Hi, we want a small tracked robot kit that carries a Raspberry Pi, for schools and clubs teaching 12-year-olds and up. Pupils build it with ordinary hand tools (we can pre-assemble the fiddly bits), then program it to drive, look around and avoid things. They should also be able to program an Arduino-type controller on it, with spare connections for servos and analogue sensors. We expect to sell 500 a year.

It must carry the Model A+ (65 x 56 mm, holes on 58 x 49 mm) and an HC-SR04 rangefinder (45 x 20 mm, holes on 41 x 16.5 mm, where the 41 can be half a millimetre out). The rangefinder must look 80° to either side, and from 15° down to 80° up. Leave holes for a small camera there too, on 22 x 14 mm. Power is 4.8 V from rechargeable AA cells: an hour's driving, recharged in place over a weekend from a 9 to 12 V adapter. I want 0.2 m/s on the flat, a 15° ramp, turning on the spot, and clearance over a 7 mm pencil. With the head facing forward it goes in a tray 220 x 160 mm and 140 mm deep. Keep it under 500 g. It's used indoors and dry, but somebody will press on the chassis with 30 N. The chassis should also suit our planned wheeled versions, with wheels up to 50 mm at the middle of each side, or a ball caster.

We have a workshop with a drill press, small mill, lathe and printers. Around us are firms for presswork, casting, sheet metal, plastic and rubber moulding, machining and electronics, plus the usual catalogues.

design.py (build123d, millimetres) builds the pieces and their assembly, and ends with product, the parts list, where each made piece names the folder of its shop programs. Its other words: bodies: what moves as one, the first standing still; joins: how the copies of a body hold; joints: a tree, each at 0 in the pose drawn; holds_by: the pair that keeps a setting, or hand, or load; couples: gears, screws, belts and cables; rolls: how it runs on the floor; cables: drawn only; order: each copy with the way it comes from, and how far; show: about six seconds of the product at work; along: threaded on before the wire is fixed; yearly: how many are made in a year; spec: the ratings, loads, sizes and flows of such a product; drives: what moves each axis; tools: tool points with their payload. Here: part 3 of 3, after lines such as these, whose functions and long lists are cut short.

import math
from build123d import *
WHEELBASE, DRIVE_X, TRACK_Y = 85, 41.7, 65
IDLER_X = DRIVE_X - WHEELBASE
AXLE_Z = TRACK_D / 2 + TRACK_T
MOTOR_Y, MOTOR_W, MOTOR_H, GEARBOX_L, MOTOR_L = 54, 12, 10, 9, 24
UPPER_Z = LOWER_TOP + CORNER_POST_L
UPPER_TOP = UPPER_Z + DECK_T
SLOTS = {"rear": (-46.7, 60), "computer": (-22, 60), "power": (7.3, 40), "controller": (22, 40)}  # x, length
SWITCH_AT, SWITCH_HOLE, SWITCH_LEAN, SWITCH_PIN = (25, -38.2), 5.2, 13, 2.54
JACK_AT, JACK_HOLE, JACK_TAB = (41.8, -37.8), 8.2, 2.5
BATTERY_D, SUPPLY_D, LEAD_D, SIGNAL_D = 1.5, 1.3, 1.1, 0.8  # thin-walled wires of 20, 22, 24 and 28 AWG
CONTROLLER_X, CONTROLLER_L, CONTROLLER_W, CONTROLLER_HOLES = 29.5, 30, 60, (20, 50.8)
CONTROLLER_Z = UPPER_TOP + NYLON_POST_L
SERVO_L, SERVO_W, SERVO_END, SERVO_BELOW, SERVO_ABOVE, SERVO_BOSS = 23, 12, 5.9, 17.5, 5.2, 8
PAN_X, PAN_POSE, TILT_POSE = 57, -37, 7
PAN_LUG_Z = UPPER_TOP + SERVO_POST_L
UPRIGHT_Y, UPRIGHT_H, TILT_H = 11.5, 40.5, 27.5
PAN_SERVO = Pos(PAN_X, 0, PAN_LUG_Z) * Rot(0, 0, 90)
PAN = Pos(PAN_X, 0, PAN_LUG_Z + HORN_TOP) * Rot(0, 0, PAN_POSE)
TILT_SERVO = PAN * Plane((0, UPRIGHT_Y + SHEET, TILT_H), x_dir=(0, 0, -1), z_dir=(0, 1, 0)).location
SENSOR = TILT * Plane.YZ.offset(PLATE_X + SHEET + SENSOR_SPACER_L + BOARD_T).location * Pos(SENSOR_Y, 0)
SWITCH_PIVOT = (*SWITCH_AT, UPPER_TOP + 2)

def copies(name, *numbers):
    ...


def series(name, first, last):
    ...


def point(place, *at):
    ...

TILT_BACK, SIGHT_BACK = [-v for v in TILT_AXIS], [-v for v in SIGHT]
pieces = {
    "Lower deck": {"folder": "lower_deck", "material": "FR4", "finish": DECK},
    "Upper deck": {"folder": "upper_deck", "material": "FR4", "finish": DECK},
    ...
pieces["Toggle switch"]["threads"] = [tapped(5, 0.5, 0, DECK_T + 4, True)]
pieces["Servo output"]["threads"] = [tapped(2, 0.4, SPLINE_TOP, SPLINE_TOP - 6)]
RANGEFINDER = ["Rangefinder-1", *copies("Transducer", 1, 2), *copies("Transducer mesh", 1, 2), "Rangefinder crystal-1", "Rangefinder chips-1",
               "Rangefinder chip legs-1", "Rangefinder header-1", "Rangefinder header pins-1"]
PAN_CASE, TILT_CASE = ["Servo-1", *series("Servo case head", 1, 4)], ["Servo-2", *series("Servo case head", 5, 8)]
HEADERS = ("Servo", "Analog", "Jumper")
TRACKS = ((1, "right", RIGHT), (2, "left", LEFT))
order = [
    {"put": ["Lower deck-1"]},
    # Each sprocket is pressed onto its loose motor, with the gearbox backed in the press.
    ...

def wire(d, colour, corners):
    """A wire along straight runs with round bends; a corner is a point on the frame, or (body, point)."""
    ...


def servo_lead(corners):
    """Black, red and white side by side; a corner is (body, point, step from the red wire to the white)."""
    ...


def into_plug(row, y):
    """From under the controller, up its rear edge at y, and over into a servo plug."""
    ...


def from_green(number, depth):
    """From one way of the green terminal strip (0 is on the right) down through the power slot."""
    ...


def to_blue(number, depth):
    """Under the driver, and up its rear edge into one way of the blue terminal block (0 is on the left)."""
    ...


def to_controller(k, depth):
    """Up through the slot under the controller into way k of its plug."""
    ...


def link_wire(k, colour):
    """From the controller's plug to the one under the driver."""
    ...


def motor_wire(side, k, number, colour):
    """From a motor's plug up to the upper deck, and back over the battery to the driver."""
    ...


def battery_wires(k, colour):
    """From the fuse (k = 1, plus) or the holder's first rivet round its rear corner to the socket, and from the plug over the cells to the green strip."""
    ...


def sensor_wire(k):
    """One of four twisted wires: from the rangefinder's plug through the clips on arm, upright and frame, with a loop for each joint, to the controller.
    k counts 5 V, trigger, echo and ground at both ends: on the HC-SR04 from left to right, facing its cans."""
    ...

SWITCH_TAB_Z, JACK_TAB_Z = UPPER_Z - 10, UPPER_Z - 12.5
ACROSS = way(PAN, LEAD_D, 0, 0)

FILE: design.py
cables = [
    *[wire(LEAD_D, colour, [*from_green(number, 4 + 1.2 * number), (SLOTS["power"][0] + 0.9 - 1.4 * number, -21, UPPER_Z - 4 - 1.2 * number), (JACK_AT[0] + tab * JACK_TAB, JACK_AT[1] + 18, JACK_TAB_Z - 6),
                            (JACK_AT[0] + tab * JACK_TAB, JACK_AT[1], JACK_TAB_Z - 6), (JACK_AT[0] + tab * JACK_TAB, JACK_AT[1], JACK_TAB_Z)])
      for number, tab, colour in ((0, -1, "#a5601e"), (1, 1, "black"))],
    *[wire(LEAD_D, "red", [*from_green(number, 15), (SWITCH_AT[0] + pin * SWITCH_PIN, SWITCH_AT[1] + 17, SWITCH_TAB_Z - 6), (SWITCH_AT[0] + pin * SWITCH_PIN, SWITCH_AT[1], SWITCH_TAB_Z - 6),
                           (SWITCH_AT[0] + pin * SWITCH_PIN, SWITCH_AT[1], SWITCH_TAB_Z)]) for number, pin in ((2, 0), (3, 1))],
    *[wire(LEAD_D, colour, [*from_green(4 + k, 8), *to_controller(k, 8)]) for k, colour in enumerate(("red", "black"))],
    *[wire(SUPPLY_D, colour, [*from_green(6 + k, 6.6 - 1.4 * k), *to_blue(k, 6.6 - 1.4 * k)]) for k, colour in enumerate(("red", "black"))],
    *battery_wires(0, "black"), *battery_wires(1, "red"),
    motor_wire(1, 0, 2, "red"), motor_wire(1, 1, 3, "black"), motor_wire(-1, 0, 4, "red"), motor_wire(-1, 1, 5, "black"),
    *[link_wire(k, colour) for k, colour in enumerate(("orange", "yellow", "green"))],
    *servo_lead([("frame", (PAN_X - 4.2, -SERVO_END, PAN_LUG_Z - SERVO_BELOW + 2.2), (0, 0, 1)), ("frame", (PAN_X - 5.5, -SERVO_END - 6, UPPER_TOP + 3.6), (0, 0, 1)),
                 ("frame", (CONTROLLER_X, -8, UPPER_TOP + 4), (0, -0.7, 0.8)), *into_plug(1, -6)]),
    *servo_lead([("pan", point(TILT_SERVO, 1 - SERVO_END, 0, 1 - SERVO_BELOW), ACROSS), ("pan", point(PAN, 0, -10.5, TILT_H + 4.5), ACROSS), ("pan", point(PAN, 1.5, -13, 19), ACROSS),
                 ("pan", point(PAN, 6, -16, 6), ACROSS), ("frame", (PAN_X + 4, -16, PAN_LUG_Z - 3), (0.6, -0.6, 0.7)), ("frame", (PAN_X - 12, -9, CONTROLLER_Z - 3.5), (0, -0.4, 1)),
                 ("frame", (CONTROLLER_X + 5, -13, UPPER_TOP + 8), (0, 0, 1.1)), ("frame", (CONTROLLER_X + 4, -27, UPPER_TOP + 4), (0, 0, -1.1)), ("frame", (CONTROLLER_X - 5.5, -26, UPPER_TOP + 4), (0, 0, -1.1)),
                 ("frame", (CONTROLLER_X - 5, -16, UPPER_TOP + 7), (0, -0.5, -0.9)), *into_plug(0, -15)]),
    *[sensor_wire(k) for k in range(4)],
]

product = {
    "name": "Tracked Raspberry Pi robot kit",
    "yearly": 500,
    "pieces": pieces,
    "bodies": {
        "frame": [],
        **{f"{name} sprocket": [f"Drive sprocket-{n}", f"Gearmotor shaft-{n}"] for n, name, out in TRACKS},
        **{f"{name} idler": [f"Idler sprocket-{n}"] for n, name, out in TRACKS},
        "pan": ["Servo output-1", "Servo horn-1", "Centre screw-1", "Upright bracket-1", "Cable clip-2", *TILT_CASE,
                *copies("Horn screw", 1, 2), *copies("Horn nut", 1, 2), *copies("Servo screw", 5, 6), *copies("Servo nut", 1, 2)],
        "tilt": ["Servo output-2", "Servo horn-2", "Centre screw-2", "Sensor bracket-1", "Cable clip-1", "Rangefinder plug-1", *RANGEFINDER, *copies("Horn screw", 3, 4), *copies("Horn nut", 3, 4),
                 *series("Sensor spacer", 1, 4), *series("Sensor screw", 1, 4), *series("Sensor nut", 1, 4)],
        "toggle": ["Toggle lever-1"],
    },
    "joins": [
        *[[f"Drive sprocket-{n}", f"Gearmotor shaft-{n}", "press"] for n in (1, 2)],  # the ribs grip, and the flat carries the torque
        *[[cell, "Battery holder-1", "snap"] for cell in series("Cell", 1, 4)],
        *[[f"Angle pin-{n}", part, "press"] for n in range(1, 5) for part in (f"Idler angle-{2 - n % 2}", "Lower deck-1")],
        *[[f"{kind} plug-1", f"{kind} socket-1", "snap"] for kind in ("Power", "Controller", "Link", "Sensor")],
        *[[f"Motor plug-{n}", f"Gearmotor socket-{n}", "snap"] for n in (1, 2)],
        ["Battery fuse-1", "Battery contact stud-4", "solder"], ["Battery fuse-1", "Battery holder-1", "glue"],
        ["Green terminal strip-1", "Power board-1", "solder"],
        *[[part, "Motor driver board-1", "solder"] for part in ("Driver socket-1", "Blue terminal block-1", "Regulator-1", "Link socket-1")],
        *[[f"{kind} socket-1", "Controller board-1", "solder"] for kind in ("Controller", "Sensor", "Mini USB")],
        *[[f"{kind} header-1", "Controller board-1", "solder"] for kind in HEADERS],
        # Plugs, jumpers and the card are held by sprung contacts, and pull out by hand
        ["Driver socket-1", "Computer header pins-1", "press"],
        ["Memory card-1", "Card socket-1", "press"],
        *[[part, "Jumper header pins-1", "press"] for part in series("Jumper", 1, 4)],
        *[[part, "Servo header pins-1", "press"] for part in copies("Servo plug", 1, 2)],
        ["Rangefinder plug-1", "Rangefinder header pins-1", "press"],
        ["Power socket-1", "Battery holder-1", "glue"],  # the holder's wall takes no screw; plug and socket are both held to part them
    ],
    "joints": [
        *[{"name": f"{name} drive", "type": "hinge", "on": "frame", "moves": f"{name} sprocket", "at": [DRIVE_X, out[1] * MOTOR_Y, AXLE_Z], "axis": [0, 1, 0]} for n, name, out in TRACKS],
        *[{"name": f"{name} idler", "type": "hinge", "on": "frame", "moves": f"{name} idler", "at": [IDLER_X, out[1] * TRACK_Y, AXLE_Z], "axis": [0, 1, 0]} for n, name, out in TRACKS],
        {"name": "pan", "type": "hinge", "on": "frame", "moves": "pan", "at": point(PAN_SERVO, 0, 0, SERVO_BOSS), "axis": [0, 0, 1], "range": [-90 - PAN_POSE, 90 - PAN_POSE]},
        {"name": "tilt", "type": "hinge", "on": "pan", "moves": "tilt", "at": point(TILT_SERVO, 0, 0, SERVO_BOSS), "axis": TILT_BACK, "range": [-20 - TILT_POSE, 90 - TILT_POSE]},
        {"name": "power switch", "type": "hinge", "on": "frame", "moves": "toggle", "at": list(SWITCH_PIVOT), "axis": [0, 1, 0], "range": [0, 2 * SWITCH_LEAN],
         "holds_by": ["Toggle lever-1", "Toggle switch-1"]},
    ],
    "couples": [{"follows": f"{name} idler", "drive": f"{name} drive", "between": [f"Idler sprocket-{n}", f"Drive sprocket-{n}"], "belt": f"Track-{n}"} for n, name, out in TRACKS],
    "rolls": {"along": [1, 0, 0], "wheels": [[f"{name} {joint}", f"{wheel} sprocket-{n}"] for n, name, out in TRACKS for joint, wheel in (("drive", "Drive"), ("idler", "Idler"))]},
    "drives": [
        *[{"joint": f"{name} drive", "by": [f"Gearmotor-{n}", f"Gearmotor shaft-{n}"], "rated": 0.045, "peak": 0.19, "speed": 1000} for n, name, out in TRACKS],
        *[{"joint": joint, "by": [f"Servo-{n}", f"Servo output-{n}"], "rated": 0.06, "peak": 0.18, "speed": 500} for n, joint in ((1, "pan"), (2, "tilt"))],
    ],
    "tools": [{"on": "Rangefinder-1", "at": point(SENSOR, 0, 0, 0), "payload_kg": 0}],
    "order": order,
    "cables": cables,
    "show": [
        {"move": {"pan": -PAN_POSE, "tilt": -TILT_POSE}, "seconds": 0.6},
        {"move": {"roll": 150}, "seconds": 1.4},
        {"move": {"pan": 75 - PAN_POSE, "tilt": 45}, "seconds": 1},
        {"move": {"pan": -75 - PAN_POSE, "tilt": -22}, "seconds": 1.4},
        {"move": {"pan": 0, "tilt": 0}, "seconds": 0.6},
        {"move": {"roll": 0}, "seconds": 1.4},
    ],
    "spec": {"grams": 400, "volts": 4.8},
}
